**Isokinetic leg press for rehabilitation clinics**

**Who and why**
- Therapists test and retrain legs after surgery or injury. The seated patient pushes, and the machine holds the set speed however hard the push.
- Our first machines go to pilot clinics, so settings and greasing must be reachable on site. Volume: 40 a year.

**Performance**
- Patients to 150 kg and 2.0 m; legs work singly, together or alternately.
- Speed to 1 m/s. Force to 6,000 N on either foot, or as the total of both; 2,000 N sustained.
- At least 500 mm of training travel.
- Each foot's force known within 60 N.
- Foot angle from upright to 55° back, in steps of 25° or less.
- Backrest from 15° to 65° off upright, with the patient seated and no lifting by staff.
- Seat top no higher than 750 mm.
- One million strokes per leg.

**Safety**
- Patient and therapist can each stop everything, within 100 mm from 1 m/s.
- Travel limits set for each patient, in steps of 30 mm or less, that hold if the electronics fail.
- Hands must not be caught during training.
- 100 kg leaning on the far end must not tip it.
- IEC 60601-1 and ISO 13850.

**Place**
- At most 3.0 m long with the backrest lowered, 1.0 m wide and 420 kg.
- Open floor around the patient's legs and feet, where the therapist works.
- Clinic rooms, 10 to 35 °C; wiped down between patients.
- Moved on the clinic's transport jack, whose head is 120 mm wide and 40 mm high.
- Connects to our separate control cabinet by eight M23 plugs; 400 V three-phase, 6 kW.

**Maker**
- A small-series machine builder. No injection moulds or press tools; two fitters build each machine.

---

**Where 6,000 N goes**

The foot pushes forward and the pelvis pushes back equally hard. I want that loop closed in a short steel chassis, so that the stand carries mainly weight.

Swinging levers are the simple layout. At 1 m radius they need 6 kN·m each, and over 500 mm the foot turns 2 × asin(0.25) = 29°. Straight guides avoid both. A guide bed supported at both ends would be stiffer, but its front leg stands where the therapist works. So one beam cantilevers from under the seat, with a carriage on each side that can pass the other. The base is a horseshoe 62 mm high, with a bay of 352 mm radius.

**A beam loaded off its axis**

With the plate at 42°, the push acts 287 mm above the beam's axis: 6,000 × 0.287 = 1.72 kN·m. Each carriage has four size 25 blocks, 200 mm apart lengthwise, so the two blocks at each end share 1.72 / 0.2 = 8.6 kN. If their screws slip, a milled shoulder on the slide takes it.

The spine is a 6063 extrusion 176 mm deep. With 100 kg at its end it bends about 0.4 mm beyond the saddle. It bolts to a saddle and, through its rear end plate, to a 12.7 mm bulkhead. A shim fills the gap that welding leaves at the saddle.

**Six kilonewtons at one metre a second**

Each leg needs its own drive. A motor coupled straight to a 32 mm lead screw needs 6,000 × 0.032 / (2π × 0.9) = 34 N·m; the chosen servo peaks at 25. A 20 mm lead needs only 21 N·m, but 3,000 rpm.

That is too fast for this screw. It is 1,445 mm between shoulders, with a root of about 25.7 mm. Held against tilting at both ends, it may turn at 21.9×10⁷ × 25.7 / 1,445² = 2,700 rpm. With a single ball bearing at the front the limit is 1,860, below the 1,875 that a 32 mm lead needs.

So a 32:48 toothed belt drives a 32 × 32 screw, with angular contact pairs at both ends. Each newton metre gives 265 N: 2,650 N lasting and 6,630 N peak. Full force takes 22.6 N·m, so it may last (10 / 22.6)², about a fifth of the time. The motors lie beside the beam, in the housing under and ahead of the seat.

The rear pair takes the thrust, so a push pulls the screw and cannot buckle it. The front pair slides 0.8 mm each way; over 15 K the aluminium outgrows the screw by 0.25 mm.

**Measuring the foot, not the friction**

Motor current would include the screw's losses: 10% of 6,000 N is 600 N, against 60 allowed. A 20 kN shear beam cell therefore joins the driven slide to the carriage plate. Two spring steel blades, 2.28 mm thick, give along the beam and carry the moment: 1.72 / 0.322 = 5.3 kN each.

**Getting force out of a closed beam**

One open slot 41 mm high would admit a hand. A fixed band divides it into two of 7.9 mm, closed by brushes. Four 3.42 mm spring steel fingers per carriage reach through, about 2.2 mm clear of covers and band.

**Stops that fit the patient**

Software limits alone fail with the electronics. Steel blocks sit in notched racks under the beam, in 25 mm steps, and each carriage has a 600 J damper at each end. A run into a stop brings 188 J of motion (an effective 376 kg, estimated, at 1 m/s) and 6,630 × 0.03 = 199 J of thrust.

The patient's hand switch and a fixed button on the left frame are in series. Either stops both servos and the backrest.

**Footplate, seat and backrest**

A quadrant turns on a 20 mm pin, and a 12 mm plunger locks it at 0, 21, 42 or 63°. With the push centred 57 mm along the sole from the pin, the worst moment is 6,000 × 0.075 = 450 N·m; at 50 mm radius the plunger takes 9.0 kN, or 80 MPa in shear.

The pelvis load, 6,000 N at 350 mm above the backrest hinge, makes 2.1 kN·m. The actuator's shortest lever is 180 mm, so it must hold 11.7 kN; it locks itself to 18 kN. The seat's steel carrier is bolted at the rear and rests on two rubber buffers in front.

**Making forty a year**

The base is sand cast in grey iron: one pattern gives the curved outline, ribs and bosses, and asks for draft and milled pads. Side frames are routed from 31.75 mm 6061 plate. The chassis is laser-cut S235 plate welded to a square tube, with dowel holes reamed afterwards. Covers are cut from sheet and, where their shape asks for it, bent or rolled. Seat shells and nose are vacuum formed, which needs only simple formers. Small covers and heel cups are printed in PA12. Motors, screws, guides, cells, dampers, actuator and chains are bought.

**Cables**

Eight M23 sockets at the rear have different key codes, so no plugs can be crossed. Limit switch leads run inside the spine. An energy chain of 38 mm bend radius serves each carriage; its two cables unplug there and are changed with it.

**Assembly and service**

The fitters weld the chassis, then add frames, base, motors and drum. The beam is built on a bench, slid home with its dowels in the bulkhead, and bolted. Belts, wiring, housing, carriages, seat and backrest follow; the nose goes on last. That two fitters can do this, with a hoist for the beam, is to be shown on the first machine. Lower guide blocks and ball nuts are greased through ports in the bottom cover. For the upper blocks, the nose comes off and the top cover slides forward.

**Check against the brief**

- **Force and speed:** 6,630 N peak, 2,650 N lasting and 1 m/s by calculation; to be tested. Driving at full force misses 1 m/s: the power cap holds it to 0.9 m/s or less. The controller holds both legs together to 6,000 N.
- **Patients:** 150 kg weighs 1,472 N, and the seat is specified for 1,500 N; its carrier and buffers must still be worked out with the safety factors of IEC 60601-1. Fit at 2.0 m is to be tested.
- **Legs singly, together or alternately:** met; each has its own drive, and the carriages pass each other.
- **Settings and greasing on site:** met, though the upper blocks need the nose off.
- **Travel:** met for 500 mm. It is 750 mm between switches, or 600 after 75 mm at each end is kept for stopping.
- **Force reading:** to be tested.
- **Foot angle:** met, 0 to 63° in 21° steps, for 55° in 25°.
- **Backrest:** met, 5 to 75° for 15 to 65°. When it is low, the push runs along the cushion: 6,000 × sin 75° = 5.8 kN, with only the harness against it. Full force belongs to the upright settings; whether less will do reclined must be asked of the buyer. The actuator reports its position, so that the controller can lower its force limit as the backrest reclines; without that signal, the lowest limit holds. The limits themselves wait for safe shoulder loads, still to be worked out.
- **Seat height:** met, about 660 mm of 750.
- **Life:** the screw's rating gives (23.7 / 6)³ × 10⁶ × 0.032 m = 1,970 km, or 1.3 million full strokes out and back at full force. The rest of the path is to be tested.
- **Stopping:** estimated at 65 mm; to be tested.
- **Patient limits:** 25 mm steps for 30, met. Stopping a failed drive takes an estimated 560 J of the damper's 600; to be tested. The 7% left rests on an estimated mass, which must be measured first, or a larger damper fitted. Beyond a rack's notches, the rack must be unscrewed and moved.
- **Hands:** missed as a fixed guard. A carriage can come within 25 mm of the housing, and the footplates pass 96 mm apart. Both locks stand on the outside, since a knob between the footplates would leave only 64 mm. Where an end gap is under 120 mm, the control allows only 50 mm/s with a key held down. Under the beam, a damper comes within 75 + 7 = 82 mm of its stop block in training; that gap still needs a guard. Each footplate, with the wedge that carries it, must move 15 mm outward, to pass 126 mm apart and keep 120 after welding errors and play.
- **Tipping:** 100 kg at the nose makes 981 × 0.80 = 785 N·m about the front feet. The machine's centre must lie more than 250 mm behind them, where it only balances, or the base needs rear ballast; to be tested with both carriages forward and the backrest upright.
- **Standards:** to be tested. Housing covers, beam and backrest have earth leads to the chassis, since anodised plates and lined hinge bushes are no sure path. The continuity of beam, carriages and backrest must be measured. The carriages have only 5 and 12 V aboard and need no lead, provided that the cabinet keeps both supplies doubly insulated from the mains.
- **Size:** met, about 2.70 m reclined and 0.90 m wide, of 3.0 and 1.0.
- **Mass:** estimated at 320 kg; to be weighed.
- **Open floor:** met ahead of the base; its two toes, 62 mm high, remain beside the bay, and on them the side frames, which slope down forward from about 320 mm there. The buyer has yet to say whether therapists can work over them.
- **Room and cleaning:** the screw has room to grow; metal covers wipe clean. The cushion covers are drawn in leather, which disinfectant cracks; they must become coated fabric. Bare webbing, shoulder pads and foot straps would need washing, so all are plastic-coated, and the foot straps have buckles on the outer side in place of hook and loop. The coated webbing's grip is to be tested.
- **Jack:** the mouth, 130 mm wide and reaching 48 mm above the floor, takes the head; lifting and balance are to be tested.
- **Cabinet:** eight M23 sockets, met. Driving 6,000 N at 1 m/s would draw at least 6.0 / 0.9 = 6.7 kW, so the controller caps the power drawn at 6 kW. That keeps to the supply, but slows full-force driving to 0.9 m/s or less: there, 1 m/s is missed. This stays open: it takes a supply above 6.7 kW or an energy store in the cabinet.

**Next**

The changes in 1 and 4 are not in the model that follows yet; all five hold up its release.

1. Move wedges and footplates outward; recalculate guides and blades; guard the stop blocks.
2. Work out safe shoulder loads, and set the force limits by them; work out the seat's carrier and buffers.
3. Check the insulation of the carriages' supplies; measure the moving mass; test tipping.
4. Change the cushion covers to coated fabric; test coated webbing's grip.
5. Ask the buyer about supply, reclined force, and the toes and side frames.

design.py (build123d, millimetres) builds the pieces and their assembly, and ends with product, the parts list, where each made piece names the folder of its shop programs. Its other words: bodies: what moves as one, the first standing still; joins: how the copies of a body hold; joints: a tree, each at 0 in the pose drawn; stops: copies that meet at the end of a range; loops: pins that close a linkage; couples: gears, screws, belts and cables; followers: pushed along until they touch; cables: drawn only; order: each copy with the way it comes from, and how far; show: about six seconds of the product at work; bends: pressed aside as the other moves; carries: the load of its use; yearly: how many are made in a year; spec: the ratings, loads, sizes and flows of such a product; drives: what moves each axis; tools: tool points with their payload; tolerances: datums, sizes and fits that matter, by piece. Part 1 of 5:

FILE: design.py
"""Isokinetic leg press: two servo-driven footplates on a cantilevered beam, with a reclining seat."""
import math
from functools import cache

from build123d import *


# Stock thicknesses
FOIL = 0.91
SKIN = 1.52
PANEL_T = 2.28
DECK_T = 3.04
FINGER_T = 3.42
PLATE_5 = 4.76
PLATE_6 = 6.35
PLATE_10 = 9.53
PLATE_13 = 12.7
PLATE_19 = 19.05
PLATE_25 = 25.4
PLATE_32 = 31.75
PLATE_38 = 38.1

# Metric fasteners
PITCH = {3: 0.5, 4: 0.7, 5: 0.8, 6: 1.0, 8: 1.25, 10: 1.5, 12: 1.75}
CLEAR = {3: 3.4, 4: 4.5, 5: 5.5, 6: 6.6, 8: 9.0, 10: 11.0, 12: 13.5}
HEAD = {3: 5.5, 4: 7, 5: 8.5, 6: 10, 8: 13, 10: 16, 12: 18}  # ISO 4762
BUTTON = {4: 7.6, 5: 9.5, 6: 10.5, 8: 14, 10: 17.5}  # ISO 7380
KEY = {3: 2.5, 4: 3, 5: 4, 6: 5, 8: 6, 10: 8, 12: 10}
CIRCLIP = {12: (11.5, 1.0), 20: (19.0, 1.2)}  # DIN 471: groove diameter, ring thickness
CIRCLIP_RING = {12: (2.1, 3.3, 1.7), 20: (2.6, 4.0, 2.0)}  # width, lug, plier hole
RUN = 0.04  # comes off a pin that turns or slides in its hole
LEAD_IN = 0.5
END_PLAY = 0.8  # of a pin in a welded or bent fork

# Base
BASE_LOW = 6
BASE_TOP = 62
BASE_HALF = 408
BASE_WALL = 7
BASE_DECK = 7
BASE_EDGE = 8
BASE_DRAFT = 1.5
BASE_REAR = -360
BASE_REAR_R = 500
BASE_CORNER_R = 150
BAY_X = 897
BAY_R = 352
TOE_START = 1020
TOE_END = 1098
TOE_Z = 20
TOE_R = 16
TOE_POCKET = 54  # long
MOUTH_W = 130  # for the transport jack
MOUTH_H = 42  # for the transport jack
RIBS_X = (-60, 300)
RIB_T = 6
GIRDER_Y = 356  # a lengthwise rib beside each side frame takes its moment back to the feet
GIRDER_T = 10
GIRDER_END = 690
FEET = [(x, s * y) for x, y in ((-150, 290), (420, 325), (930, 380)) for s in (1, -1)]
FOOT_SEAT = 36
SEAT_PAD_X = (478, 1010)  # a milled pad under each side frame
SEAT_PAD_W = 34
SEAT_PAD_TOP = BASE_TOP + 2
LEG_BOSS = (34, 44)  # width and underside
SPOT_FACE = (26, 46)  # diameter and height

# Side frames
FRAME_OUT = 398
FRAME_IN = FRAME_OUT - PLATE_32
FRAME_OUTLINE = [(480, SEAT_PAD_TOP), (1008, SEAT_PAD_TOP), (1008, 67), (122, 548.5, 60), (44, 548.5, 100), (-94, 480, 70), (-94, 280, 100), (100, 255, 60)]
LEG_BOLTS_X = (512, 663, 814)
BARREL_Z = 100
BARREL_D = 30
BARREL_L = 24
BARREL_DEEP = 28
BARREL_SLOT = (3.2, 2)  # width and depth
TOE_SCREW_X = 985
TOE_SCREW_Z = 72
LEG_BOLT_Y = FRAME_IN + BARREL_DEEP - BARREL_L / 2
BEZEL_AT = (162, 474)
BEZEL_L = 84
BEZEL_W = 40
ROCKER_D = 20.2
BEZEL_SCREW_X = 30
HOLDER_SCREWS = [(43, 500), (73, 500)]
HAND_SWITCH = (18, -430, 548)
HAND_CABLE = (-20, 505)
HOLDER_MOUTH = 46
COIL_ARCH = (-28, -388, 605)  # the hand switch's lead stands in an arch about this point
COIL_ARCH_R = 26
COIL_RISE = 35
COIL_R = 10.5
COIL_PITCH = 6
COIL_TURNS = 29
EMERGENCY_AT = (68, 471)  # on the left side frame
EMERGENCY_PLATE_D = 76
EMERGENCY_SCREW_X = 30
EMERGENCY_D = 22  # IEC 60947-5-1
EMERGENCY_COLLAR = (29.5, 11)  # diameter, height
EMERGENCY_HEAD = (40, 19)  # diameter, height
EMERGENCY_RISE = 39
EMERGENCY_THREAD = 13
EMERGENCY_NUT = (29, 6, 2)  # diameter, height, and the panel that it is drawn for
EMERGENCY_BLOCK = (10, 38)  # width and length of a contact block
EMERGENCY_DEEP = 47

# Welded chassis
BULK_X = 110
BULK_LOW = 262
BULK_TOP = 541
BULK_FRONT = BULK_X + PLATE_13
BULK_HALF = FRAME_IN - PLATE_10
CHEEK_OUTLINE = [(BULK_FRONT, 276), (BULK_FRONT, 520), (20, 520, 20), (-62, 470, 20), (-62, 320, 20), (30, 276, 20)]
CHEEK_SCREWS = [(54, 300), (72, 420), (-36, 430), (10, 482)]
CHEEK_DOWELS = [(-28, 462), (88, 297)]  # 202 apart: 9 kN on each with 100 kg on the beam's end
CHEEK_DOWEL = (16, 28)  # diameter, length
TUBE_AT = (-10, 345)
TUBE_W = 80
TUBE_WALL = 5
TUBE_R = 8
WELD_GAP = 0.2
KEEL_IN = 16.5
HORN = (-290, 383)
HORN_R = 19
SADDLE_X = (165, 385)
SADDLE_HALF = 45
SADDLE_BOLTS = (200, 250, 300, 350)
POST_IN = 267.5
HINGE = (-105, 578)
HINGE_R = 32
HINGE_D = 20
HINGE_SEAT = 23
HINGE_SHIM = 3  # each side; chosen from 0.5 to 5 to suit the two weldments
CLIP_SHIM = 2  # under the circlip: what the hinge shim leaves of 5
JACK_X = BULK_X - PLATE_13 / 2  # the screw that tensions a belt
JACK_HALF = 15
SEAT_BOLTS = [(-66, 526), (-34, 530)]
LOOM_SLOT = (205, 493, 90, 30)  # y, z, length, width
BOND_SCREWS = [(306, 510), (306, 402), (-306, 402), (-306, 510)]  # y and z: earth for the deck, drum, belly and rear cover
SPINE_BOND = (240, -72)  # x, and z from the beam's axis: earth for the beam
KEEL_BOND = (370, 345)
BACK_BOND = (-5, 60)  # from the hinge: earth for the backrest
POST_BOND = (-96, 540)

# Housing covers
DRUM_APEX = 425
DRUM_R = 420
DRUM_SWEEP = 58
DRUM_LOW = 258
DRUM_END = 125
DRUM_SCREWS = [(150, 273), (150, 430), (146, 512)]
COVER_HALF = FRAME_IN - 0.75
DECK_REAR = 100
DECK_NOTCH = 103
RELEASE_AT = (335, 172)
LAP_X = BULK_X + PLATE_13 / 2
LAP_SCREWS_Y = (-320, -110, 110, 320)
BELLY_SCREW_X = 340
DECK_TOP = BULK_TOP + DECK_T
REAR_X = -90
REAR_LAP = 122.5
GLAND_Z = 396
REAR_COVER_PATH = [(REAR_LAP, DECK_TOP + SKIN / 2), (45, DECK_TOP + SKIN / 2, 96), (REAR_X, 478, 66), (REAR_X, 283, 96), (70, BULK_LOW - 1.5 * SKIN, 96), (REAR_LAP, BULK_LOW - 1.5 * SKIN)]
PANEL_Y = 160
PANEL_HALF = 96
PANEL_X = -80
SOCKET_Z = 417
SOCKET_PITCH = 45
POWER_Y, AUX_Y, ENCODER_Y, SIGNAL_Y = (SOCKET_PITCH * k for k in (1.5, 0.5, -0.5, -1.5))  # outward from a panel's middle
STRIP_AT = (TUBE_AT[0], 46)  # terminal strip
STRIP_SIZE = (44, 20, 18)
STRIP_SCREW_X = 26
PANEL_LOW = TUBE_AT[1] + TUBE_W / 2
PANEL_PATH = [(30, PANEL_LOW + PANEL_T / 2), (PANEL_X + PANEL_T / 2, PANEL_LOW + PANEL_T / 2, 2.3), (PANEL_X + PANEL_T / 2, 442)]
PANEL_SCREWS = [(-10, -78), (-10, 78)]
EARTH_SCREW = (12, 76)
DECK_STUD = (160, 300)  # earth stud
DRUM_STUD = (170, 350)  # earth stud
BELLY_STUD = (175, -300)  # earth stud
REAR_STUD = (88, -320)  # earth stud
STUD_D = 5
CODE_STEP = 20  # degrees from one socket's second key to the next one's
SEAT_BOARD_X = -6
SEAT_PCB = (72, 130)
SEAT_PCB_HOLES = (54, 120)
PCB_T = 1.6
SPACER_H = 3
SUPPLY_AT = (-29, 42)  # seat board terminal
PERMIT_AT = (-29, 24)  # seat board terminal
ACTUATOR_AT = (-29, -32)  # seat board terminal
ROCKERS_AT = [(30, 42), (30, -42)]  # seat board terminal

# Beam; heights count from its axis
AXIS_Z = 468
BEAM_END = 1590
SPINE_X = BULK_FRONT + PLATE_38
SPINE_HALF = 33.5  # as extruded
SHOULDER_Y = 36  # the ribs that the rails lie against
SHOULDER_Z = 30
SENSOR_Y = 32.5  # milled with the rail seats
SPINE_H = 88
CELL_HALF = 20
CELL_WIDE = 26  # between the rails
CELL_Z = (4, 66)
SEAT_Y = 32
PORTS = [(y, z) for y in (-16, 16) for z in (-77, 77)]
PORT_DOWEL_Z = 77
PORT_DOWEL = (8, 24)  # diameter, length
SADDLE_Z = AXIS_Z - SPINE_H - FOIL - PLATE_13
NOSE_X = BEAM_END + PLATE_25
BEAM_HALF = 145
BEAM_FLAT = 68
BEAM_SIDE = 52
SLOT_HALF = 20.6
BEAM_TOP = SPINE_H + SKIN
BEAM_COVER_PATH = [(SKIN / 2 - BEAM_HALF, SLOT_HALF), (SKIN / 2 - BEAM_HALF, BEAM_SIDE - 0.5, 8), (-BEAM_FLAT, SPINE_H + SKIN / 2, 8), (BEAM_FLAT, SPINE_H + SKIN / 2, 8), (BEAM_HALF - SKIN / 2, BEAM_SIDE - 0.5, 8), (BEAM_HALF - SKIN / 2, SLOT_HALF)]
TOP_COVER_X = 125
BOTTOM_COVER_X = 392
TOP_SCREWS_X = (280, 700, 1120, 1540)
BAND_Y = 135
BAND_HALF = PLATE_25 / 2
BAND_SCREWS = [(x, z) for x in (BULK_FRONT + PLATE_38 / 2, BEAM_END + PLATE_25 / 2) for z in (-7, 7)]
BRUSH_X = (400, NOSE_X)
BRUSH_BACK = (3, 25, 31)  # thickness, from and to
BRUSH_Y = BEAM_HALF - SKIN - BRUSH_BACK[0] / 2
RAIL_Z = 52
RAIL_X = 999
RAIL_L = 1180
RAIL_PITCH = 60  # size 25 profile rail
RAIL_W = 23  # size 25 profile rail
RAIL_H = 22  # size 25 profile rail
RAIL_SINK = 9  # size 25 profile rail
RAIL_END = 20  # size 25 profile rail
RAIL_HOLES = [x - RAIL_L / 2 for x in range(RAIL_END, RAIL_L, RAIL_PITCH)]
BLOCK_H = 40
BLOCK_W = 48
BLOCK_L = 104.6
BLOCK_X = 100
BLOCK_BODY = 78.6
BLOCK_CAP_W = 46.6
BLOCK_HOLES = [(x, z) for x in (-25, 25) for z in (-17.5, 17.5)]
BEAM_BOLTS = [(y, z) for y in (-70, 70) for z in (56, -62)]
BEAM_DOWEL_Y = 115
CORE_HOLE_Z = 36
LIMIT_Z = 19
LIMIT_SCREW_X = 10
LIMIT_SIZE = (32, 4.8, 10)
LIMIT_SPOT = 12  # it senses so far ahead of its middle
SCALE_X = 1066
SCALE_L = 900
SCALE_Z = -20
FENCE_X = 685
FENCE_L = 550
FENCE_AT = 36
FENCE_FOOT = 22
FENCE_H = 16
CHAIN_Y = 125
CHAIN_R = 38
CHAIN_L = 660
CHAIN_W = 16.5
CHAIN_H = 12
CHAIN_INSIDE = 10  # wide and high
CHAIN_SPACER = 17
CHAIN_FLOORS = (2, 4.5)  # of the moving and the fixed bracket
CHAIN_BRACKET = 24
CHAIN_HOLES = (7, 18)  # from a bracket's joint
CHAIN_FIXED = 875
CHAIN_MOVING = -48  # from the carriage's middle
CHAIN_LOW = -CHAIN_R - CHAIN_H / 2
TROUGH_X = (420, 905)
TROUGH_PATH = [(115.5, -36), (115.5, CHAIN_LOW - FOIL / 2, 1), (BEAM_HALF - SKIN - FOIL / 2, CHAIN_LOW - FOIL / 2, 1), (BEAM_HALF - SKIN - FOIL / 2, -33)]
RACK_HALF = 93
NOTCH_PITCH = 25
NOTCH_W = 11
NOTCH_DEEP = 14.5
NOTCH_R = 5.3
STOP_L = 50
STOP_W = 36.5
STOP_H = 39
STOP_SEAT = 24  # of its screw
TOOTH_DEEP = 9
STATION_PITCH = 125  # the racks can be moved along the spine by this step
STATIONS_X = [445 + k * STATION_PITCH for k in range(9)]  # a hole for a rack's dowel at each
STATION_SCREWS_X = [x + ahead for x in STATIONS_X for ahead in (35, 90)]
STATION_D = 16.27  # 41/64 drill
REAR_RACK = (6, STATION_SCREWS_X[:2], STATIONS_X[:2], [(462, 553)])  # settings, screws, dowels, windows
FRONT_RACK = (11, STATION_SCREWS_X[-4:], STATIONS_X[-2:], [(1340, 1430), (1460, 1570)])  # settings, screws, dowels, windows
RACK_SCREWS_X = REAR_RACK[1] + FRONT_RACK[1]
RACK_DOWELS_X = REAR_RACK[2] + FRONT_RACK[2]
RACK_DOWEL = (16, 40)  # diameter, length
BOTTOM_SCREWS = [(x + STATION_PITCH / 2, s * 24) for x in STATIONS_X[::2] for s in (1, -1)]  # in a rack's windows wherever it stands
GREASE_PORT = (1000, 7.8)  # x and diameter
GREASE_Y = 60
BLOCK_PORT = ((BLOCK_BODY + BLOCK_L) / 4, -BLOCK_CAP_W / 2, GREASE_Y - SEAT_Y)  # in the side of an end cap
RACK_Z = -BEAM_TOP - PLATE_19 / 2
NOSE_REAR = [(70, 99), (152, 55), (152, -60), (70, -131)]
NOSE_FRONT = (63, 50, -90)  # half width, top, bottom
NOSE_COLLAR = 35
NOSE_L = 113
NOSE_CORNER = 12
NOSE_EDGE = 7
NOSE_SCREWS = [(y, z) for y in (-45, 45) for z in (37, -73)]

# Drive
SCREW_Y = 70
SCREW_D = 32
SCREW_LEAD = 32
JOURNAL_D = 25
DRIVE_D = 20
BEARING_D = 52  # 7205
BEARING_W = 15  # 7205
INNER_RING_D = 33.6  # 7205
THRUST_X = BULK_FRONT - 0.3  # the pair stands proud of its seat, so that the cap clamps it
FLOAT = 0.8  # each way, for the front pair: lengths scatter by 0.35, and a warm screw grows as much
SHOULDER_X = THRUST_X + 2 * BEARING_W
FRONT_BOSS_X = BEAM_END + PLATE_38  # the face of the front plate's two bosses, inside the nose
FLOAT_X = FRONT_BOSS_X - FLOAT - 2 * BEARING_W
THREAD_L = FLOAT_X - SHOULDER_X  # of the ball screw, from shoulder to shoulder
LOCKNUT_L = 12
JOURNAL_L = 45
CAP_W = 60
CAP_R = 7
CAP_T = PLATE_13
CAP_SCREW = 23
CAP_THREAD = 14
PULLEY_X = 55
PULLEY_W = 38
BELT_W = 30
BELT_PITCH = 8
MOTOR_TEETH = 32
SCREW_TEETH = 48
MOTOR_Y = 175
MOTOR_DROP = 119
MOTOR_L = 216
MOTOR_W = 130  # 130 servo flange
MOTOR_FLANGE = 13  # 130 servo flange
MOTOR_PILOT = 110  # 130 servo flange
MOTOR_PCD = 145  # 130 servo flange
MOTOR_SHAFT = 22  # 130 servo flange
MOTOR_Z = AXIS_Z - MOTOR_DROP
MOTOR_HOLES = [(a * MOTOR_PCD / 2 / math.sqrt(2), b * MOTOR_PCD / 2 / math.sqrt(2)) for a in (-1, 1) for b in (-1, 1)]
MOUNT_SLOTS = [(y, z) for y in (-38, 68) for z in (-77, 77)]
MOUNT_Y = (-73, 87)
MOTOR_RATED = 10
MOTOR_PEAK = 25
EFFICIENCY = 0.9
NUT_D = 50  # DIN 69051 form B
NUT_FLANGE_D = 80  # DIN 69051 form B
NUT_FLANGE_T = 14  # DIN 69051 form B
NUT_FLATS = 62  # DIN 69051 form B
NUT_L = 68  # DIN 69051 form B
NUT_PCD = 65  # DIN 69051 form B
NUT_PORTS = [(-NUT_FLANGE_T / 2, GREASE_Y - SCREW_Y, z) for z in (37, -37)]  # for grease, on spot faces
NUT_HOLES = [(NUT_PCD / 2 * math.sin(math.radians(a)), NUT_PCD / 2 * math.cos(math.radians(a))) for a in (-45, 0, 45, 135, 180, 225)]

# Carriages; x counts from a carriage's middle, y and z from the beam's axis
STROKE = 750  # between the switches
STROKE_START = 633
DAMPER_AT = (118, -96)
DAMPER_D = 33  # M33 x 1.5
DAMPER_X = (4, 118)  # its body
DAMPER_STROKE = 30
DAMPER_TIP = (23, 8)
SENSE_X = 155  # a stop block trips the carriage's switch here, 7 before it meets the damper
OVERRUN = SENSE_X - DAMPER_X[1]  # from a switch to the hard stop
STOPS_X = (STROKE_START - SENSE_X - STOP_L / 2, STROKE_START + STROKE + SENSE_X + STOP_L / 2)  # outermost
CARRIAGE_X = (1363, 1018)  # left, right
SLIDE_IN = SEAT_Y + BLOCK_H
SLIDE_HALF = 152
SLIDE_H = 76
FLANGE_Y = 85
BACK_Y = 113
BACK_H = 52
BLOCK_SHOULDER = (68, 79, 80)  # from and to in y, and its outside
SHOULDER_PLAY = 0.05
SCREW_ROOM = (90, 22)  # floor and half height of the groove for the ball screw
NECK_Y = 131
NECK_HALF = 140
BRACKET_X = (-24, 46)
BRACKET_IN = 38.5
BRACKET_OUT = 103
BRACKET_H = 41
BRACKET_SCREWS = [(x, z) for x in (12, 34) for z in (-32, 32)]
BRACKET_DOWEL = (-6, 36)
LIMITS_X = (STROKE_START + BRACKET_X[0] - NUT_FLANGE_T - LIMIT_SPOT, STROKE_START + STROKE + BRACKET_X[1] - LIMIT_SPOT)
HEAD_SCREWS = [(43, SCALE_Z - 3.7), (43, SCALE_Z + 3.7)]
HEAD_L = 16
HEAD_LEAD = (51, 34)  # its cable leaves the slide here
HEAD_LEAD_D = 12.5  # passes its plug
TONGUE_IN = 149
TONGUE_OUT = 169
TONGUE_H = 15
TONGUE_Y = (TONGUE_IN + TONGUE_OUT) / 2
FINGER = TONGUE_H + FINGER_T
FINGER_SIZE = (90, 54)
FINGER_ROWS = 37  # from the screws in the slide to those in the tongue bar
FINGER_X = NECK_HALF - FINGER_SIZE[0] / 2
FINGER_Y = TONGUE_Y - FINGER_ROWS / 2
FINGER_SCREWS_X = (-36, 0, 36)  # from a finger's middle
FINGER_DOWELS_X = (-18, 18)  # from a finger's middle
FINGER_DOWEL = (8, 40)  # diameter, length
DOWEL_SEAT = 7.97  # reamed under size, so that the hardened dowels of fingers and blades are pressed in
SHOE_X = (NECK_HALF + 0.5, SLIDE_HALF)
SHOE_OUT = 147.5
SHOE_H = 19.2
SHOE_PLAY = 1  # round the slot band
SHOE_SCREWS = [(sum(SHOE_X) / 2, z) for z in (-7, 7)]
SHOE_SEAT = BACK_Y + 8  # of its screws
LINK_PCB = (52, 52)
LINK_PCB_HOLES = (44, FINGER_ROWS)
LINK_WASHER = 0.5
LINK_SIGNAL = [(-7.5, -17.5), (-7.5, 19)]  # plugs on the link board: to the chain, from the amplifier
LINK_SCALE = [(7.5, -12.5), (7.5, -22)]  # plugs on the link board: to the chain, from the scale head
CARRIAGE_HALF = 170
CARRIAGE_H = 100
CARRIAGE_OUT = 182
GROOVE_H = 52
GROOVE_Y = 172
REBATE_Z = 60
WINDOW = (100, 90)
BLADE_X = 160  # the blades lie behind the ends of the carriage plate
BLADE_T = 2.28
CLAMP_HALF = 21.5  # of each of a blade's three joints
BLADE_JOINTS_Z = [k * (GROOVE_H + CLAMP_HALF) for k in (0, -1, 1)]
BLADE_DOWEL = (8, 20)  # diameter, length
BLADE_DOWEL_Z = 13.5  # on each side of a joint's screw
BLADE_DOWEL_SINK = 11.5
TONGUE_PAD = (16, 4)  # length of each tall end, and the radius behind it
CELL_W = 30
CELL_T = 25
CELL_H = 98
CELL_BOLT_Z = 80
CELL_SINK = 14.5
BOLT_RELIEF = (13, 3)  # diameter and depth, in each lip behind a cell bolt's tip
CELL_SLEEVE = (16, 4)  # diameter, depth in each part
SLEEVE_SLOT = (0.8, 0.06)  # play of the cell's end sleeves, upright and along the beam
LIP_HALF = 160  # 25 short of the deck at the hard stop
LIP_IN = 112
LIP_SCREW_X = 116
LIP_SCREW_Z = 84
WEDGE_DOWEL_X = 60
FLOOR_SCREW = (85, 131)
LIP_SECTION = [(TONGUE_IN, CARRIAGE_H), (LIP_IN, CARRIAGE_H), (LIP_IN, 75), (TONGUE_IN, 57)]
LOWER_LIP = [(TONGUE_IN, -63), (136, -63), (136, -75), (105, -75), (105, -80), (96.5, -80), (96.5, -118), (TONGUE_IN, -118)]
LIP_WEB_Y = LOWER_LIP[1][0]
DAMPER_LUG = (74, 104)
STOP_SWITCH_Z = -112.5
STOP_LEAD = (128, 72)  # x and depth of the hole for that switch's lead
AMP_X = -119
AMP_COVER = (94, 114, 13)
AMP_COVER_SCREW_Z = 48
AMP_PCB = (62, 52)
AMP_PCB_HOLES = (52, 42)
AMP_LEAD = (-81, 33)
AMP_LEAD_D = 13.5  # passes the plugs
CELL_PLUG = (24, -8)  # on the amplifier
SIGNAL_PLUG = (24, 9)  # on the amplifier
SWITCH_PLUGS = [(-24, 11), (-24, -11), (-24, 0)]  # on the amplifier: both stop switches and their return

# Wedges and footplates; sizes count from the tilt pin
PIVOT = (-108, 212)
WEDGE_HALF = 62
WEDGE_SLOPE = 25
WEDGE_CROWN = 24
WEDGE_RUN = (-20, 273)
PLATE_Y = CARRIAGE_OUT - WEDGE_HALF
WEDGE_IN = WEDGE_HALF - PLATE_5
WEDGE_LOW = CARRIAGE_H - PIVOT[1]
WEDGE_PATH = [(PLATE_5 / 2 - WEDGE_HALF, -180), (PLATE_5 / 2 - WEDGE_HALF, WEDGE_CROWN - PLATE_5 / 2, 4.8), (WEDGE_HALF - PLATE_5 / 2, WEDGE_CROWN - PLATE_5 / 2, 4.8), (WEDGE_HALF - PLATE_5 / 2, -180)]
PIVOT_D = 20
PIVOT_SEAT = 23
BUSH_L = 11.5
BUSH_FLANGE = 1.5
QUADRANT_R = 64
QUADRANT_HALF = 28
QUADRANT_SCREWS = [(x, y) for x in (-45, 45) for y in (-15, 15)]
TILT = 42  # from upright
TILT_MOST = 110  # from upright
INDEX_STEP = 21
INDEX_R = 50
INDEX_ANGLE = -65
INDEX_D = 12
INDEX_AT = (INDEX_R * math.cos(math.radians(INDEX_ANGLE)), INDEX_R * math.sin(math.radians(INDEX_ANGLE)))
INDEX_PLAY = 0.2
TILT_STOP_R = 30
TILT_STOP = (10, 40)  # diameter, length
TILT_STOP_AT = (TILT_STOP_R * math.cos(math.radians(WEDGE_SLOPE)), -TILT_STOP_R * math.sin(math.radians(WEDGE_SLOPE)))
BOSS_D = 32
BOSS_L = 33
TILT_PIN_L = 2 * WEDGE_HALF + END_PLAY
WEDGE_CAP = (248, 15)  # from the tilt pin to its back, and its height
WEB_IN = QUADRANT_HALF + 3
TILT_SHIM = 1.2
HEEL = -108
TOE = 215
FOOT_HALF = 72
RIM_Z = 14
FLOOR_Z = 39
SOLE_Z = 49
RIM_T = 5
TREAD_T = 6
STRAP_T = 3
STRAP_FOOT = 40
STRAP_LAP = 80
FLAP_TONGUE = 25  # width
FOOT_BUCKLE = (40, 24, 10)
FOOT_BUCKLE_AT = 15  # from the tongue's end
CLAMP_Y = 51
CLAMP_HOLE = 22
INSTEP_STRAP = (28, 90, 161, 47)  # middle, width, height, radius
TOE_STRAP = (120, 76, 137, 43)  # middle, width, height, radius
HEEL_CUP_END = -24
HEEL_CUP_H = 76
HEEL_FLANGE = 6
HEEL_SCREWS = [(-88, 0), (-44, -54), (-44, 54)]
SOLE_OUTLINE = [(HEEL, -FOOT_HALF, 22), (TOE, -FOOT_HALF, 45), (TOE, FOOT_HALF, 45), (HEEL, FOOT_HALF, 22)]

# Seat; sizes count from the middle of the shell's underside
SEAT_AT = (93, 568)
SEAT_RISE = 7
SEAT_L = 230
SEAT_W = 600
SEAT_SHELL_H = 46
SEAT_H = 78
SEAT_PLY = 15
SHELL_T = 3
SHELL_DRAFT = 3
HIDE_T = 1
CUSHION_EDGE = 11
CUSHION_R = 20
SHELL_PLAY = 0.1  # the free side of a formed shell runs thick
SEAT_SCREWS = [(x, y) for x in (-70, 40) for y in (-215, 215)]
SEAT_BUFFER = (172, 190)
SEAT_BUFFER_D = 40
SEAT_BUFFER_H = 30
SEAT_SHIM = 1  # chosen to suit the welded posts
CARRIER_HALF = POST_IN - SEAT_SHIM
CARRIER_BEND = 7
CARRIER_PATH = [(PLATE_5 / 2 - CARRIER_HALF, -38), (PLATE_5 / 2 - CARRIER_HALF, -PLATE_5 / 2, CARRIER_BEND), (CARRIER_HALF - PLATE_5 / 2, -PLATE_5 / 2, CARRIER_BEND), (CARRIER_HALF - PLATE_5 / 2, -38)]

# Backrest; x counts forward and z upward from the hinge
RECLINE = 20.5  # from upright
RECLINE_RANGE = (5, 75)  # from upright
BACK_LOW = 100
BACK_HIGH = 880
BACK_W = 596
BACK_FACE = 45
BACK_RIM = 22
BACK_PLY = 9
LUG_IN = POST_IN + PLATE_13 + BUSH_FLANGE + HINGE_SHIM + 0.1
RAIL_TUBE = (100, 30, 4)
RUNG_TUBE = (80, 30, 3)
BACK_TUBE_Z = (108, 860)
CROSS_TUBES_Z = (150, 370, 615)
TUBE_Y = LUG_IN - RAIL_TUBE[0] / 2
TUBE_FACE = RAIL_TUBE[1] / 2
BACK_SCREWS = [(s * TUBE_Y, z) for z in (128, 835) for s in (1, -1)]  # at the ends, where the uprights carry no moment
HUMP_HALF = 272
HUMP_TAPER = 0.12
HUMP_PLUG = (-60, 442)
HUMP_PLUG_D = 14
HUMP_OUTLINE = [(-18, 325), (-88, 415, 30), (-74, 750, 30), (-18, 775)]
ROD_EYE = (-112, 615)
ACTUATOR_IN = 500
ACTUATOR_STROKE = 300
ACTUATOR_FORCE = 10000
ACTUATOR_SPEED = 11
ACTUATOR_PIN = 12
WEBBING_W = 50
WEBBING_T = 2
STRAP_Y = 131
STRAP_LOW_Y = 80
PAD_W = 62
PAD_T = 3
LINING_T = 10
STRAP_Z = 798
SEAM = WEBBING_T + 0.2  # from layer to layer where the webbing is sewn back on itself
LOOP = PLATE_6 + WEBBING_T  # from layer to layer round a bar
ANCHOR_X = -2
ANCHOR_BAR = (14, 84)
ANCHOR_BAR_Z = STRAP_Z - SEAM / 2 - PLATE_6 / 2
ANCHOR_Z = ANCHOR_BAR_Z - WEBBING_T - PLATE_6
ANCHOR_SCREW_Y = 31.5
ADJUSTER_AT = 162  # down the straight run of a shoulder strap
PAD_END = 26  # above the adjuster's middle
STRAP_OVERLAP = 90  # sewn back
STRAP_TAIL = 134
STRAP_SLANT = (140, 425)
GUIDE_TUBE = (60, 12)
LAP_LEAN = 38
LAP_ANCHOR = 38
LAP_TOP = 128
LAP_Y = LUG_IN + PLATE_13 + WEBBING_T / 2
LAP_SLOT = (58, 66, 78)  # in the anchor plate, and the end of its bar
LAP_KNEE = (96, 190)  # z and y at which the belt bends
LAP_OVERLAP = 75
BUCKLE_BAR = (32, 39)
LOOP_H = 7

X, Y, Z = Vector(1, 0, 0), Vector(0, 1, 0), Vector(0, 0, 1)
UP = (Align.CENTER, Align.CENTER, Align.MIN)
DOWN = (Align.CENTER, Align.CENTER, Align.MAX)
SIDES = (1, -1)  # left, right


def turned(x, z, degrees):
    """The point (x, z) turned anticlockwise about the origin."""
    c, s = math.cos(math.radians(degrees)), math.sin(math.radians(degrees))
    return x * c - z * s, x * s + z * c


def side_view(y):
    """The sketch plane (x, z) at y; it faces -y."""
    return Plane.XZ.offset(-y)


def outline(corners):
    """A face through corners (u, v) or (u, v, radius)."""
    points, runs = [Vector(c[0], c[1]) for c in corners], []
    for k, corner in enumerate(corners):
        here, radius = points[k], corner[2] if len(corner) > 2 else 0
        back, on = (points[k - 1] - here).normalized(), (points[(k + 1) % len(points)] - here).normalized()
        half = math.radians(back.get_angle(on)) / 2
        reach = radius / math.tan(half)
        runs.append((here + back * reach, here + (back + on).normalized() * (radius / math.sin(half) - radius), here + on * reach) if radius else (here,))
    edges = []
    for run, following in zip(runs, runs[1:] + runs[:1]):
        if len(run) == 3:
            edges.append(Edge.make_three_point_arc(*run))
        if (following[0] - run[-1]).length > 1e-6:
            edges.append(Edge.make_line(run[-1], following[0]))
    face = Face(Wire(edges))
    return face if face.normal_at().Z > 0 else -face


def beside(path, gap, thickness=0):
    """The path moved to its left by gap. Its radii are those inside a strip of that thickness."""
    points, moved = [Vector(p[0], p[1]) for p in path], []
    for k, point in enumerate(points):
        ways = [(b - a).normalized() for a, b in zip(points[max(k - 1, 0):], points[max(k - 1, 0) + 1:k + 2])]
        left, last = Z.cross(ways[0]), Z.cross(ways[-1])
        spot = point + (left + last) * (gap / (1 + left.dot(last)))
        radius = [path[k][2] + thickness / 2 - math.copysign(1, ways[0].cross(ways[-1]).Z) * gap] if len(path[k]) > 2 else []
        moved.append((spot.X, spot.Y, *radius))
    return moved


def strip(path, thickness):
    """The section of a bent sheet whose middle follows the path."""
    return outline(beside(path, thickness / 2, thickness) + beside(path, -thickness / 2, thickness)[::-1])


def mirrored(half):
    """A half outline completed about its v axis."""
    return half + [(-c[0], *c[1:]) for c in half[::-1]]


def toward(points, way):
    return [Location(Plane(origin=p, z_dir=way)) for p in points]


def rod(points, way, d, length, mode=Mode.ADD):
    with Locations(*toward(points, way)):
        Cylinder(d / 2, length, align=UP, mode=mode)


def bore(points, way, d, depth):
    rod(points, way, d, depth, Mode.SUBTRACT)


def tapped(points, way, m, depth):
    """Blind tapped holes, drilled three pitches past the thread."""
    bore(points, way, m, depth)
    bore(points, way, round(m - PITCH[m] + 0.01, 1), depth + 3 * PITCH[m])


def lead_in(points, way, d):
    with Locations(*toward(points, way)):
        Cone(d / 2 + LEAD_IN, d / 2, LEAD_IN, align=UP, mode=Mode.SUBTRACT)


def seat(points, way, d, depth):
    """The seat of a bearing, bush, pin or pilot."""
    bore(points, way, d, depth)
    lead_in(points, way, d)


def counterbored(points, way, m, sink, depth):
    bore(points, way, HEAD[m] + (1 if m < 8 else 2), sink)
    bore(points, way, CLEAR[m], depth)


def countersunk(points, way, m, depth):
    bore(points, way, CLEAR[m], depth)
    with Locations(*toward(points, way)):
        Cone(1.12 * m, m / 2, 0.62 * m, align=UP, mode=Mode.SUBTRACT)


def block(xs, ys, zs, mode=Mode.ADD):
    with Locations((sum(xs) / 2, sum(ys) / 2, sum(zs) / 2)):
        Box(abs(xs[1] - xs[0]), abs(ys[1] - ys[0]), abs(zs[1] - zs[0]), mode=mode)


def round_holes(points, d):
    with Locations(*points):
        Circle(d / 2, mode=Mode.SUBTRACT)


def window(points, length, width, radius):
    with Locations(*points):
        RectangleRounded(length, width, radius, mode=Mode.SUBTRACT)


def grid(length, width):
    return [(a * length / 2, b * width / 2) for a in SIDES for b in SIDES]


# ---------------------------------------------------------------- stand


def base_plan(inset, front):
    with BuildSketch() as plan:
        with Locations((BASE_REAR + BASE_REAR_R, 0)):
            Circle(BASE_REAR_R - inset)
            Rectangle(front - BASE_REAR - BASE_REAR_R, 2 * (BASE_HALF - inset), align=(Align.MIN, Align.CENTER))
        Rectangle(3 * TOE_END, 2 * (BASE_HALF - inset), mode=Mode.INTERSECT)
        fillet(plan.vertices().filter_by(lambda v: v.X < 0 and abs(v.Y) > BAY_R), BASE_CORNER_R - inset)
        with Locations((BAY_X + BAY_R, 0)):
            SlotCenterToCenter(2 * BAY_R, 2 * (BAY_R + inset), mode=Mode.SUBTRACT)
        fillet(plan.vertices().group_by(Axis.X)[-1], TOE_R)
    return plan.sketch


@cache
def base_outside(stock=0):
    """stock: what is left on the pads to be milled off."""
    with BuildPart() as base:
        extrude(Pos(0, 0, BASE_LOW) * base_plan(0, TOE_END), BASE_TOP - BASE_LOW)
        draft(base.faces().filter_by(lambda f: abs(f.normal_at().Z) < 0.1), Plane.XY.offset(BASE_LOW), BASE_DRAFT)
        with BuildSketch(Plane.XZ):
            add(outline([(TOE_START - 60, BASE_TOP + 5), (TOE_START - 60, BASE_TOP), (TOE_START, BASE_TOP, 30), (TOE_END + 10, TOE_Z - 5), (TOE_END + 10, BASE_TOP + 5)]))
        extrude(amount=BASE_HALF, both=True, mode=Mode.SUBTRACT)
        top = base.faces().filter_by(lambda f: f.normal_at().Z > 0.5)
        rim = [e for e in top.edges() if sum(e in f.edges() for f in top) == 1]
        fillet(rim, BASE_EDGE)
        with BuildSketch(Plane.XY.offset(BASE_TOP - 2)):  # the pads
            with Locations(*[(sum(SEAT_PAD_X) / 2, s * LEG_BOLT_Y) for s in SIDES]):
                RectangleRounded(SEAT_PAD_X[1] - SEAT_PAD_X[0], SEAT_PAD_W, 3)
        extrude(amount=SEAT_PAD_TOP + stock - BASE_TOP + 2, taper=BASE_DRAFT)
        fillet(base.edges(Select.NEW), 2)
    return base.part


@cache
def base_casting(stock=0):
    roof = BASE_TOP - BASE_DECK
    with BuildPart() as hollow:
        with BuildSketch(Plane.XY.offset(BASE_LOW)) as rooms:
            add(base_plan(BASE_WALL, TOE_START - 8))
            for x, half in zip(RIBS_X, (BASE_HALF, GIRDER_Y)):
                with Locations((x, 0)):
                    Rectangle(RIB_T, 2 * half, mode=Mode.SUBTRACT)
            with Locations(*[(GIRDER_END, s * GIRDER_Y) for s in SIDES]):
                Rectangle(GIRDER_END - RIBS_X[0], GIRDER_T, align=(Align.MAX, Align.CENTER), mode=Mode.SUBTRACT)
                Circle(GIRDER_T / 2, mode=Mode.SUBTRACT)
            fillet(rooms.vertices().filter_by(lambda v: min(abs(v.X - x) for x in RIBS_X) < RIB_T), 8)
        extrude(amount=roof - BASE_LOW, taper=BASE_DRAFT)
        with BuildSketch(Plane.XY.offset(roof)):  # a boss for each leg bolt runs into the wall; the rear two tie it to the girder
            with Locations(*[(x, s * BASE_HALF) for x in LEG_BOLTS_X[:2] for s in SIDES]):
                Rectangle(LEG_BOSS[0], 2 * (BASE_HALF - GIRDER_Y))
            with Locations(*[(LEG_BOLTS_X[2], s * BASE_HALF) for s in SIDES]):
                SlotCenterToCenter(2 * (BASE_HALF - LEG_BOLT_Y), LEG_BOSS[0], rotation=90)
        extrude(amount=LEG_BOSS[1] - roof, taper=BASE_DRAFT, mode=Mode.SUBTRACT)
        fillet([*hollow.edges().group_by(Axis.Z)[-1], *hollow.edges(Select.NEW).filter_by(lambda e: e.center().Z < roof - 1)], 3)
    with BuildPart() as toe:  # cored out under its slope
        with BuildSketch(Plane.XY.offset(BASE_LOW)):
            with Locations((TOE_START + TOE_POCKET / 2, 0)):
                RectangleRounded(TOE_POCKET, BASE_HALF - BAY_R - 2 * BASE_WALL, 6)
        extrude(amount=BASE_TOP, taper=BASE_DRAFT)
        split(bisect_by=Plane((TOE_START, 0, roof - 2), z_dir=(BASE_TOP - TOE_Z + 5, 0, TOE_END + 10 - TOE_START)), keep=Keep.BOTTOM)
        fillet(toe.faces().sort_by(Axis.Z)[-1].edges(), 3)
    with BuildPart() as boss:
        with BuildSketch(Plane.XZ):
            add(outline([(0, FOOT_SEAT), (11, FOOT_SEAT), (12, roof, 3), (15.5, roof), (15.5, roof + 1), (0, roof + 1)]))
        revolve(axis=Axis.Z)
    with BuildPart() as base:
        add(base_outside(stock))
        add(hollow.part, mode=Mode.SUBTRACT)
        with Locations(*[(0, s * (BASE_HALF + BAY_R) / 2) for s in SIDES]):
            add(toe.part, mode=Mode.SUBTRACT)
        with Locations(*FEET):
            add(boss.part)
        with BuildSketch(Plane.YZ.offset(BAY_X - BAY_R - 15)):
            add(outline(mirrored([(MOUTH_W / 2 + 2, 0), (MOUTH_W / 2, BASE_LOW + MOUTH_H, 8)])))
        extrude(amount=40, mode=Mode.SUBTRACT)
    return base.part


def make_base():
    """Both pads are milled in one set-up, and each leg bolt's washer lies on a spot face."""
    bolts = [(x, s * LEG_BOLT_Y, LEG_BOSS[1]) for x in LEG_BOLTS_X for s in SIDES]
    with BuildPart() as base:
        add(base_casting())
        bore(bolts, Z, CLEAR[12], SEAT_PAD_TOP - LEG_BOSS[1])
        bore(bolts, Z, SPOT_FACE[0], SPOT_FACE[1] - LEG_BOSS[1])
        bore([(TOE_SCREW_X, s * LEG_BOLT_Y, SEAT_PAD_TOP) for s in SIDES], -Z, 6, SEAT_PAD_TOP - BASE_TOP + BASE_DECK)
        bore([(x, y, BASE_TOP) for x, y in FEET[:4]], -Z, 10, BASE_TOP - FOOT_SEAT)  # a key levels these feet from above
        tapped([(x, y, FOOT_SEAT) for x, y in FEET[4:]], Z, 10, 16)
    return base.part


def side_frame(right):
    """Drawn on the left side. It is left bare where it meets the base and the chassis."""
    with BuildPart() as frame:
        with BuildSketch(side_view(FRAME_OUT)):
            add(outline(FRAME_OUTLINE))
        extrude(amount=PLATE_32)
        with BuildSketch(side_view(FRAME_OUT)):
            with Locations(BEZEL_AT):
                RectangleRounded(BEZEL_L + 0.6, BEZEL_W + 0.6, 12.3)
        extrude(amount=DECK_T + 0.1, mode=Mode.SUBTRACT)
        bore([(BEZEL_AT[0], FRAME_IN, BEZEL_AT[1])], Y, 31, PLATE_32)
        tapped([(BEZEL_AT[0] + s * BEZEL_SCREW_X, FRAME_OUT - DECK_T - 0.1, BEZEL_AT[1]) for s in SIDES], -Y, 4, 9)
        bore([(x, FRAME_IN, BARREL_Z) for x in LEG_BOLTS_X], Y, BARREL_D + 0.2, BARREL_DEEP)
        bore([(x, LEG_BOLT_Y, SEAT_PAD_TOP) for x in LEG_BOLTS_X], Z, CLEAR[12], BARREL_Z - SEAT_PAD_TOP)
        bore([(TOE_SCREW_X, LEG_BOLT_Y, TOE_SCREW_Z)], Z, 13.5, 14)
        countersunk([(TOE_SCREW_X, LEG_BOLT_Y, TOE_SCREW_Z)], -Z, 6, TOE_SCREW_Z - SEAT_PAD_TOP)
        tapped([(x, FRAME_IN, z) for x, z in CHEEK_SCREWS], Y, 10, 23)
        seat([(x, FRAME_IN, z) for x, z in CHEEK_DOWELS], Y, CHEEK_DOWEL[0], 20)
        tapped([(x, FRAME_IN, z) for x, z in DRUM_SCREWS], Y, 5, 11)
        if right:
            tapped([(x, FRAME_OUT, z) for x, z in HOLDER_SCREWS], -Y, 5, 10)
            bore([(HAND_CABLE[0], FRAME_IN, HAND_CABLE[1])], Y, 10, PLATE_32)  # M10 cable gland
            mirror(about=Plane.XZ, mode=Mode.REPLACE)
        else:
            bore([(EMERGENCY_AT[0], FRAME_IN, EMERGENCY_AT[1])], Y, 46, PLATE_32)  # for the emergency stop's contacts
            tapped([(EMERGENCY_AT[0] + s * EMERGENCY_SCREW_X, FRAME_OUT, EMERGENCY_AT[1]) for s in SIDES], -Y, 4, 9)
    return frame.part


def make_left_side_frame():
    return side_frame(False)


def make_right_side_frame():
    return side_frame(True)


def make_barrel_nut():
    """A screwdriver in its slot turns the thread into line with the bolt."""
    width, depth = BARREL_SLOT
    with BuildPart() as nut:
        Cylinder(BARREL_D / 2, BARREL_L)
        chamfer(nut.edges().filter_by(GeomType.CIRCLE), 1)
        bore([(-BARREL_D / 2, 0, 0)], X, 12, BARREL_D)
        block((-BARREL_D, BARREL_D), (-width / 2, width / 2), (BARREL_L / 2 - depth, BARREL_L / 2), Mode.SUBTRACT)
    return nut.part


def make_switch_bezel():
    with BuildPart() as bezel:
        with BuildSketch():
            RectangleRounded(BEZEL_L, BEZEL_W, 12)
            round_holes([(0, 0)], ROCKER_D)
        extrude(amount=DECK_T)
        countersunk([(s * BEZEL_SCREW_X, 0, DECK_T) for s in SIDES], -Z, 4, DECK_T)
    return bezel.part


def make_emergency_plate():
    with BuildPart() as plate:
        with BuildSketch():
            Circle(EMERGENCY_PLATE_D / 2)
            round_holes([(0, 0)], EMERGENCY_D + 0.3)
        extrude(amount=-DECK_T)
        countersunk([(s * EMERGENCY_SCREW_X, 0, 0) for s in SIDES], -Z, 4, DECK_T)
    return plate.part


def tube_hole():
    window([(TUBE_AT[0], TUBE_AT[1] + WELD_GAP)], TUBE_W + 2 * WELD_GAP, TUBE_W + 2 * WELD_GAP, TUBE_R)

def make_bulkhead():
    with BuildPart() as bulkhead:
        with BuildSketch(Plane.YZ.offset(BULK_X)):
            add(outline(mirrored([(BULK_HALF, BULK_LOW), (BULK_HALF, BULK_TOP)])))
            window([(s * MOTOR_Y, MOTOR_Z) for s in SIDES], MOTOR_W + 12, MOTOR_W + 3, 6)
            window([(s * SCREW_Y, AXIS_Z) for s in SIDES], CAP_W + 6, CAP_W + 6, 8)
            window([(s * LOOM_SLOT[0], LOOM_SLOT[1]) for s in SIDES], *LOOM_SLOT[2:], 14)
            window([(s * 318, 455) for s in SIDES], 30, 70, 14)
            window([(s * 306, 335) for s in SIDES], 56, 100, 20)
            window([(s * 65, 318) for s in SIDES], 42, 76, 20)
            round_holes([(y, AXIS_Z + z) for y, z in BEAM_BOLTS], CLEAR[12])
            round_holes([(0, AXIS_Z + s * CORE_HOLE_Z) for s in SIDES], 14)
            round_holes([(s * BEAM_DOWEL_Y, AXIS_Z) for s in SIDES], 10)
            round_holes(BOND_SCREWS, 5)
            round_holes([(s * (MOTOR_Y + y), MOTOR_Z + z) for y, z in MOUNT_SLOTS for s in SIDES], 8)
            with Locations(*[(s * (KEEL_IN + PLATE_10 / 2), BULK_LOW) for s in SIDES]):
                Rectangle(PLATE_10 + 2 * WELD_GAP, 2 * (SADDLE_Z - BULK_LOW), mode=Mode.SUBTRACT)
        extrude(amount=PLATE_13)
        tapped([(LAP_X, y, BULK_TOP) for y in LAP_SCREWS_Y], -Z, 5, 10)
        tapped([(LAP_X, y, BULK_LOW) for y in LAP_SCREWS_Y], Z, 5, 11)
    return bulkhead.part


def make_chassis_cheek():
    """Two dowels take the cantilever's moment; their holes are reamed after welding, and the outer face is left bare."""
    with BuildPart() as cheek:
        with BuildSketch(side_view(PLATE_10)):
            add(outline(CHEEK_OUTLINE))
            round_holes(CHEEK_SCREWS, CLEAR[10])
            round_holes(CHEEK_DOWELS, CHEEK_DOWEL[0])
            round_holes([TUBE_AT], 50)
            window([(74, 362)], 52, 68, 14)
            window([(68, 471)], 64, 56, 14)
        extrude(amount=PLATE_10)
    return cheek.part


def make_cross_tube():
    with BuildPart() as tube:
        with BuildSketch(Plane.XZ):
            RectangleRounded(TUBE_W, TUBE_W, TUBE_R)
            window([(0, 0)], TUBE_W - 2 * TUBE_WALL, TUBE_W - 2 * TUBE_WALL, TUBE_R - TUBE_WALL)
        extrude(amount=BULK_HALF, both=True)
        tops = [(x - TUBE_AT[0], s * PANEL_Y + y, TUBE_W / 2) for x, y in PANEL_SCREWS + [EARTH_SCREW] for s in SIDES]
        bore(tops, -Z, 5, TUBE_WALL)
        bore([(SEAT_BOARD_X + x - TUBE_AT[0], PANEL_Y + y, TUBE_W / 2) for x, y in grid(*SEAT_PCB_HOLES)], -Z, 3, TUBE_WALL)
        bore([(x, y, TUBE_W / 2) for x, y in grid(2 * STRIP_SCREW_X, 2 * STRIP_AT[1])], -Z, 3, TUBE_WALL)
    return tube.part


def make_keel():
    with BuildPart() as keel:
        with BuildSketch(side_view(PLATE_10)):
            add(outline([(90, BULK_LOW, 20), (SADDLE_X[1], BULK_LOW, 10), (SADDLE_X[1], SADDLE_Z), (80, SADDLE_Z, 20), (45, 399, 10), (HORN[0] - HORN_R, HORN[1] + HORN_R, HORN_R),
                         (HORN[0] - HORN_R, HORN[1] - 17, HORN_R), (-55, 293, 30), (25, 291, 30)]))
            tube_hole()
            window([(255, 312)], 170, 50, 24)
            round_holes([HORN], ACTUATOR_PIN + 0.2)
            round_holes([KEEL_BOND], 5)
        extrude(amount=PLATE_10)
        tapped([(BELLY_SCREW_X, PLATE_10 / 2, BULK_LOW)], Z, 5, 11)
    return keel.part


def make_saddle():
    with BuildPart() as saddle:
        with BuildSketch():
            with Locations((sum(SADDLE_X) / 2, 0)):
                RectangleRounded(SADDLE_X[1] - SADDLE_X[0], 2 * SADDLE_HALF, 8)
            round_holes([(x, 0) for x in SADDLE_BOLTS], CLEAR[12])
        extrude(amount=PLATE_13)
    return saddle.part


def make_saddle_shim():
    """Slides in from the side, in the thickness that fills the gap which welding leaves under the doweled beam."""
    with BuildPart() as shim:
        with BuildSketch():
            with Locations((sum(SADDLE_X) / 2, 0)):
                RectangleRounded(SADDLE_X[1] - SADDLE_X[0], 56, 4)
            window([(x, -20) for x in SADDLE_BOLTS], CLEAR[12], 40 + CLEAR[12], 6.5)
        extrude(amount=FOIL)
    return shim.part


def make_post():
    hx, hz = HINGE
    with BuildPart() as post:
        with BuildSketch(side_view(PLATE_13)):
            add(outline([(-64, 311, 10), (-48, 293, 10), (44, 293, 10), (44, MOTOR_Z - JACK_HALF, 8), (BULK_X - 0.5, MOTOR_Z - JACK_HALF, 3), (BULK_X - 0.5, MOTOR_Z + JACK_HALF, 3), (44, MOTOR_Z + JACK_HALF, 8),
                         (44, 452, 20), (BULK_X, 452), (BULK_X, BULK_TOP - 0.5), (-12, BULK_TOP - 0.5, 6), (-18, 546, 6), (-66, 546, 6),
                         (hx + 26, hz + HINGE_R, HINGE_R - 4), (hx - HINGE_R, hz + HINGE_R, HINGE_R - 2), (hx - HINGE_R, hz - 22, HINGE_R), (-64, 465, 30)]))
            tube_hole()
            round_holes(CHEEK_SCREWS[2:], 22)
            round_holes(SEAT_BOLTS, 10)
            round_holes([(JACK_X, MOTOR_Z)], CLEAR[6])
            round_holes([POST_BOND], 5)
        extrude(amount=PLATE_13)
        bore([(hx, 0, hz)], Y, HINGE_SEAT, PLATE_13)
    return post.part


# ---------------------------------------------------------------- housing


def drum_path():
    """Seen from above: a flange along each side frame and one roll between them."""
    radius, sweep, y = DRUM_R - SKIN / 2, math.radians(DRUM_SWEEP), FRAME_IN - SKIN / 2
    peak = DRUM_APEX - DRUM_R + radius / math.cos(sweep)
    corner = peak - y * math.tan(sweep)
    return [(DRUM_END, -y), (corner, -y, 3), (peak, 0, DRUM_R - SKIN), (corner, y, 3), (DRUM_END, y)]


def drum_plan(inset, rear):
    with BuildSketch() as plan:
        with Locations((DRUM_APEX - DRUM_R, 0)):
            Circle(DRUM_R - inset)
        with Locations((rear, 0)):
            Rectangle(DRUM_APEX, 2 * (COVER_HALF - inset), align=(Align.MIN, Align.CENTER), mode=Mode.INTERSECT)
    return plan.sketch


def make_drum():
    centre, gap = DRUM_APEX - DRUM_R, 2.5
    with BuildPart() as drum:
        with BuildSketch(Plane.XY.offset(DRUM_LOW)):
            add(strip(drum_path(), SKIN))
        extrude(amount=BULK_TOP - DRUM_LOW)
        with BuildSketch(Plane.YZ.offset(centre + DRUM_R / 2)):
            with Locations((0, AXIS_Z)):
                add(outline(mirrored([(BEAM_FLAT + 1, -BEAM_TOP - gap), (BEAM_HALF + gap, -BEAM_SIDE - 1.5, 8), (BEAM_HALF + gap, BEAM_SIDE + 1.5, 8), (BEAM_FLAT + 1, BEAM_TOP + gap)])))
        extrude(amount=DRUM_R, mode=Mode.SUBTRACT)
        for s in SIDES:
            bore([(x, s * FRAME_IN, z) for x, z in DRUM_SCREWS], -s * Y, CLEAR[5], SKIN)
            bore([(BEZEL_AT[0], s * FRAME_IN, BEZEL_AT[1])], -s * Y, 26, SKIN)
        bore([(DRUM_STUD[0], FRAME_IN, DRUM_STUD[1])], -Y, STUD_D, SKIN)
    return drum.part


def make_deck():
    with BuildPart() as deck:
        with BuildSketch():
            add(drum_plan(0, DECK_REAR))
            window([(BULK_FRONT - 0.5 + DRUM_APEX / 2, 0)], DRUM_APEX, 2 * DECK_NOTCH, 3)
            round_holes([(LAP_X, y) for y in LAP_SCREWS_Y], CLEAR[5])
            round_holes([RELEASE_AT], 22.3)
            round_holes([DECK_STUD], STUD_D)
            round_holes([(SEAT_BUFFER[0], s * SEAT_BUFFER[1]) for s in SIDES], CLEAR[8])
        extrude(amount=DECK_T)
    return deck.part


def make_belly():
    with BuildPart() as belly:
        with BuildSketch():
            add(drum_plan(SKIN + 1, DECK_REAR))
            round_holes([(LAP_X, y) for y in LAP_SCREWS_Y] + [(BELLY_SCREW_X, s * (KEEL_IN + PLATE_10 / 2)) for s in SIDES], CLEAR[5])
            round_holes([BELLY_STUD], STUD_D)
            window([(x, s * MOTOR_Y) for x in range(160, 301, 20) for s in SIDES], 6, 110, 2.9)  # air for the motors
        extrude(amount=SKIN)
    return belly.part


def make_rear_cover():
    corner, lower = REAR_COVER_PATH[3], REAR_COVER_PATH[4]
    radius = corner[2] + SKIN / 2
    hub = (REAR_X + radius, corner[1] + radius * math.tan(math.atan2(lower[0] - corner[0], corner[1] - lower[1]) / 2))
    with BuildPart() as cover:
        with BuildSketch(Plane.XZ):
            add(strip(REAR_COVER_PATH, SKIN))
        extrude(amount=COVER_HALF, both=True)
        with BuildSketch(Plane.XZ):  # for the keels
            add(outline([hub, (hub[0], 408), (REAR_X - 30, 408), (REAR_X - 30, hub[1] - 130), (hub[0] - 70, hub[1] - 130)]))
        extrude(amount=KEEL_IN + PLATE_10 + 2, both=True, mode=Mode.SUBTRACT)
        with BuildSketch(Plane.XZ):
            add(strip(REAR_COVER_PATH, SKIN))
        extrude(amount=KEEL_IN - 2, both=True)  # a tongue between the keels keeps fingers from the belts
        bore([(REAR_X - SKIN, 0, GLAND_Z)], X, 12.3, 2 * SKIN)
        for s in SIDES:
            block((REAR_X - 5, REAR_LAP + 1), (s * (POST_IN - 2), s * (POST_IN + PLATE_13 + 2)), (430, 560), Mode.SUBTRACT)
        with BuildSketch(Plane.YZ.offset(REAR_X)):
            with Locations(*[(s * PANEL_Y, SOCKET_Z) for s in SIDES]):
                RectangleRounded(2 * POWER_Y + 38, 36, 8)
        extrude(amount=3, both=True, mode=Mode.SUBTRACT)
        bore([(LAP_X, y, DRUM_LOW - 5) for y in LAP_SCREWS_Y], Z, CLEAR[5], 300)
        bore([(*REAR_STUD, BULK_LOW - 2 * SKIN)], Z, STUD_D, SKIN)
    return cover.part


def make_connector_panel():
    with BuildPart() as panel:
        with BuildSketch(Plane.XZ):
            add(strip(PANEL_PATH, PANEL_T))
        extrude(amount=PANEL_HALF, both=True)
        bore([(x, y, PANEL_LOW) for x, y in PANEL_SCREWS + [EARTH_SCREW]], Z, CLEAR[5], PANEL_T)
        bore([(SEAT_BOARD_X + x, y, PANEL_LOW) for x, y in grid(*SEAT_PCB_HOLES)], Z, CLEAR[3], PANEL_T)
        bore([(PANEL_X, y, SOCKET_Z) for y in (POWER_Y, AUX_Y, ENCODER_Y, SIGNAL_Y)], X, 20.2, PANEL_T)  # M23 sockets
    return panel.part


def bare_board(size, holes):
    with BuildPart() as board:
        with BuildSketch():
            Rectangle(*size)
            round_holes(grid(*holes), 3.2)
        extrude(amount=PCB_T)
    return board.part


def make_seat_board():
    return bare_board(SEAT_PCB, SEAT_PCB_HOLES)


def make_amplifier_board():
    return bare_board(AMP_PCB, AMP_PCB_HOLES)


def make_link_board():
    """Carries the force and stop signals through the slot, between two fingers, and has the plugs of the chain's cables."""
    return bare_board(LINK_PCB, LINK_PCB_HOLES)


# ---------------------------------------------------------------- beam


def spine_section():
    """As extruded, with stock on the seats and on both flanks of each rib."""
    cell = mirrored([(CELL_WIDE, CELL_Z[0], 4), (CELL_WIDE, SHOULDER_Z, 4), (CELL_HALF, SHOULDER_Z + 6, 4), (CELL_HALF, CELL_Z[1], 5)])
    rib = (SHOULDER_Z - 1, RAIL_Z - RAIL_W / 2 + 1)
    with BuildSketch() as section:
        RectangleRounded(2 * SPINE_HALF, 2 * SPINE_H, 1)
        with Locations(*[(0, s * sum(rib) / 2) for s in SIDES]):
            Rectangle(2 * SHOULDER_Y, rib[1] - rib[0])
        with PolarLocations(0, 2):
            add(outline(cell), mode=Mode.SUBTRACT)
    return section.sketch
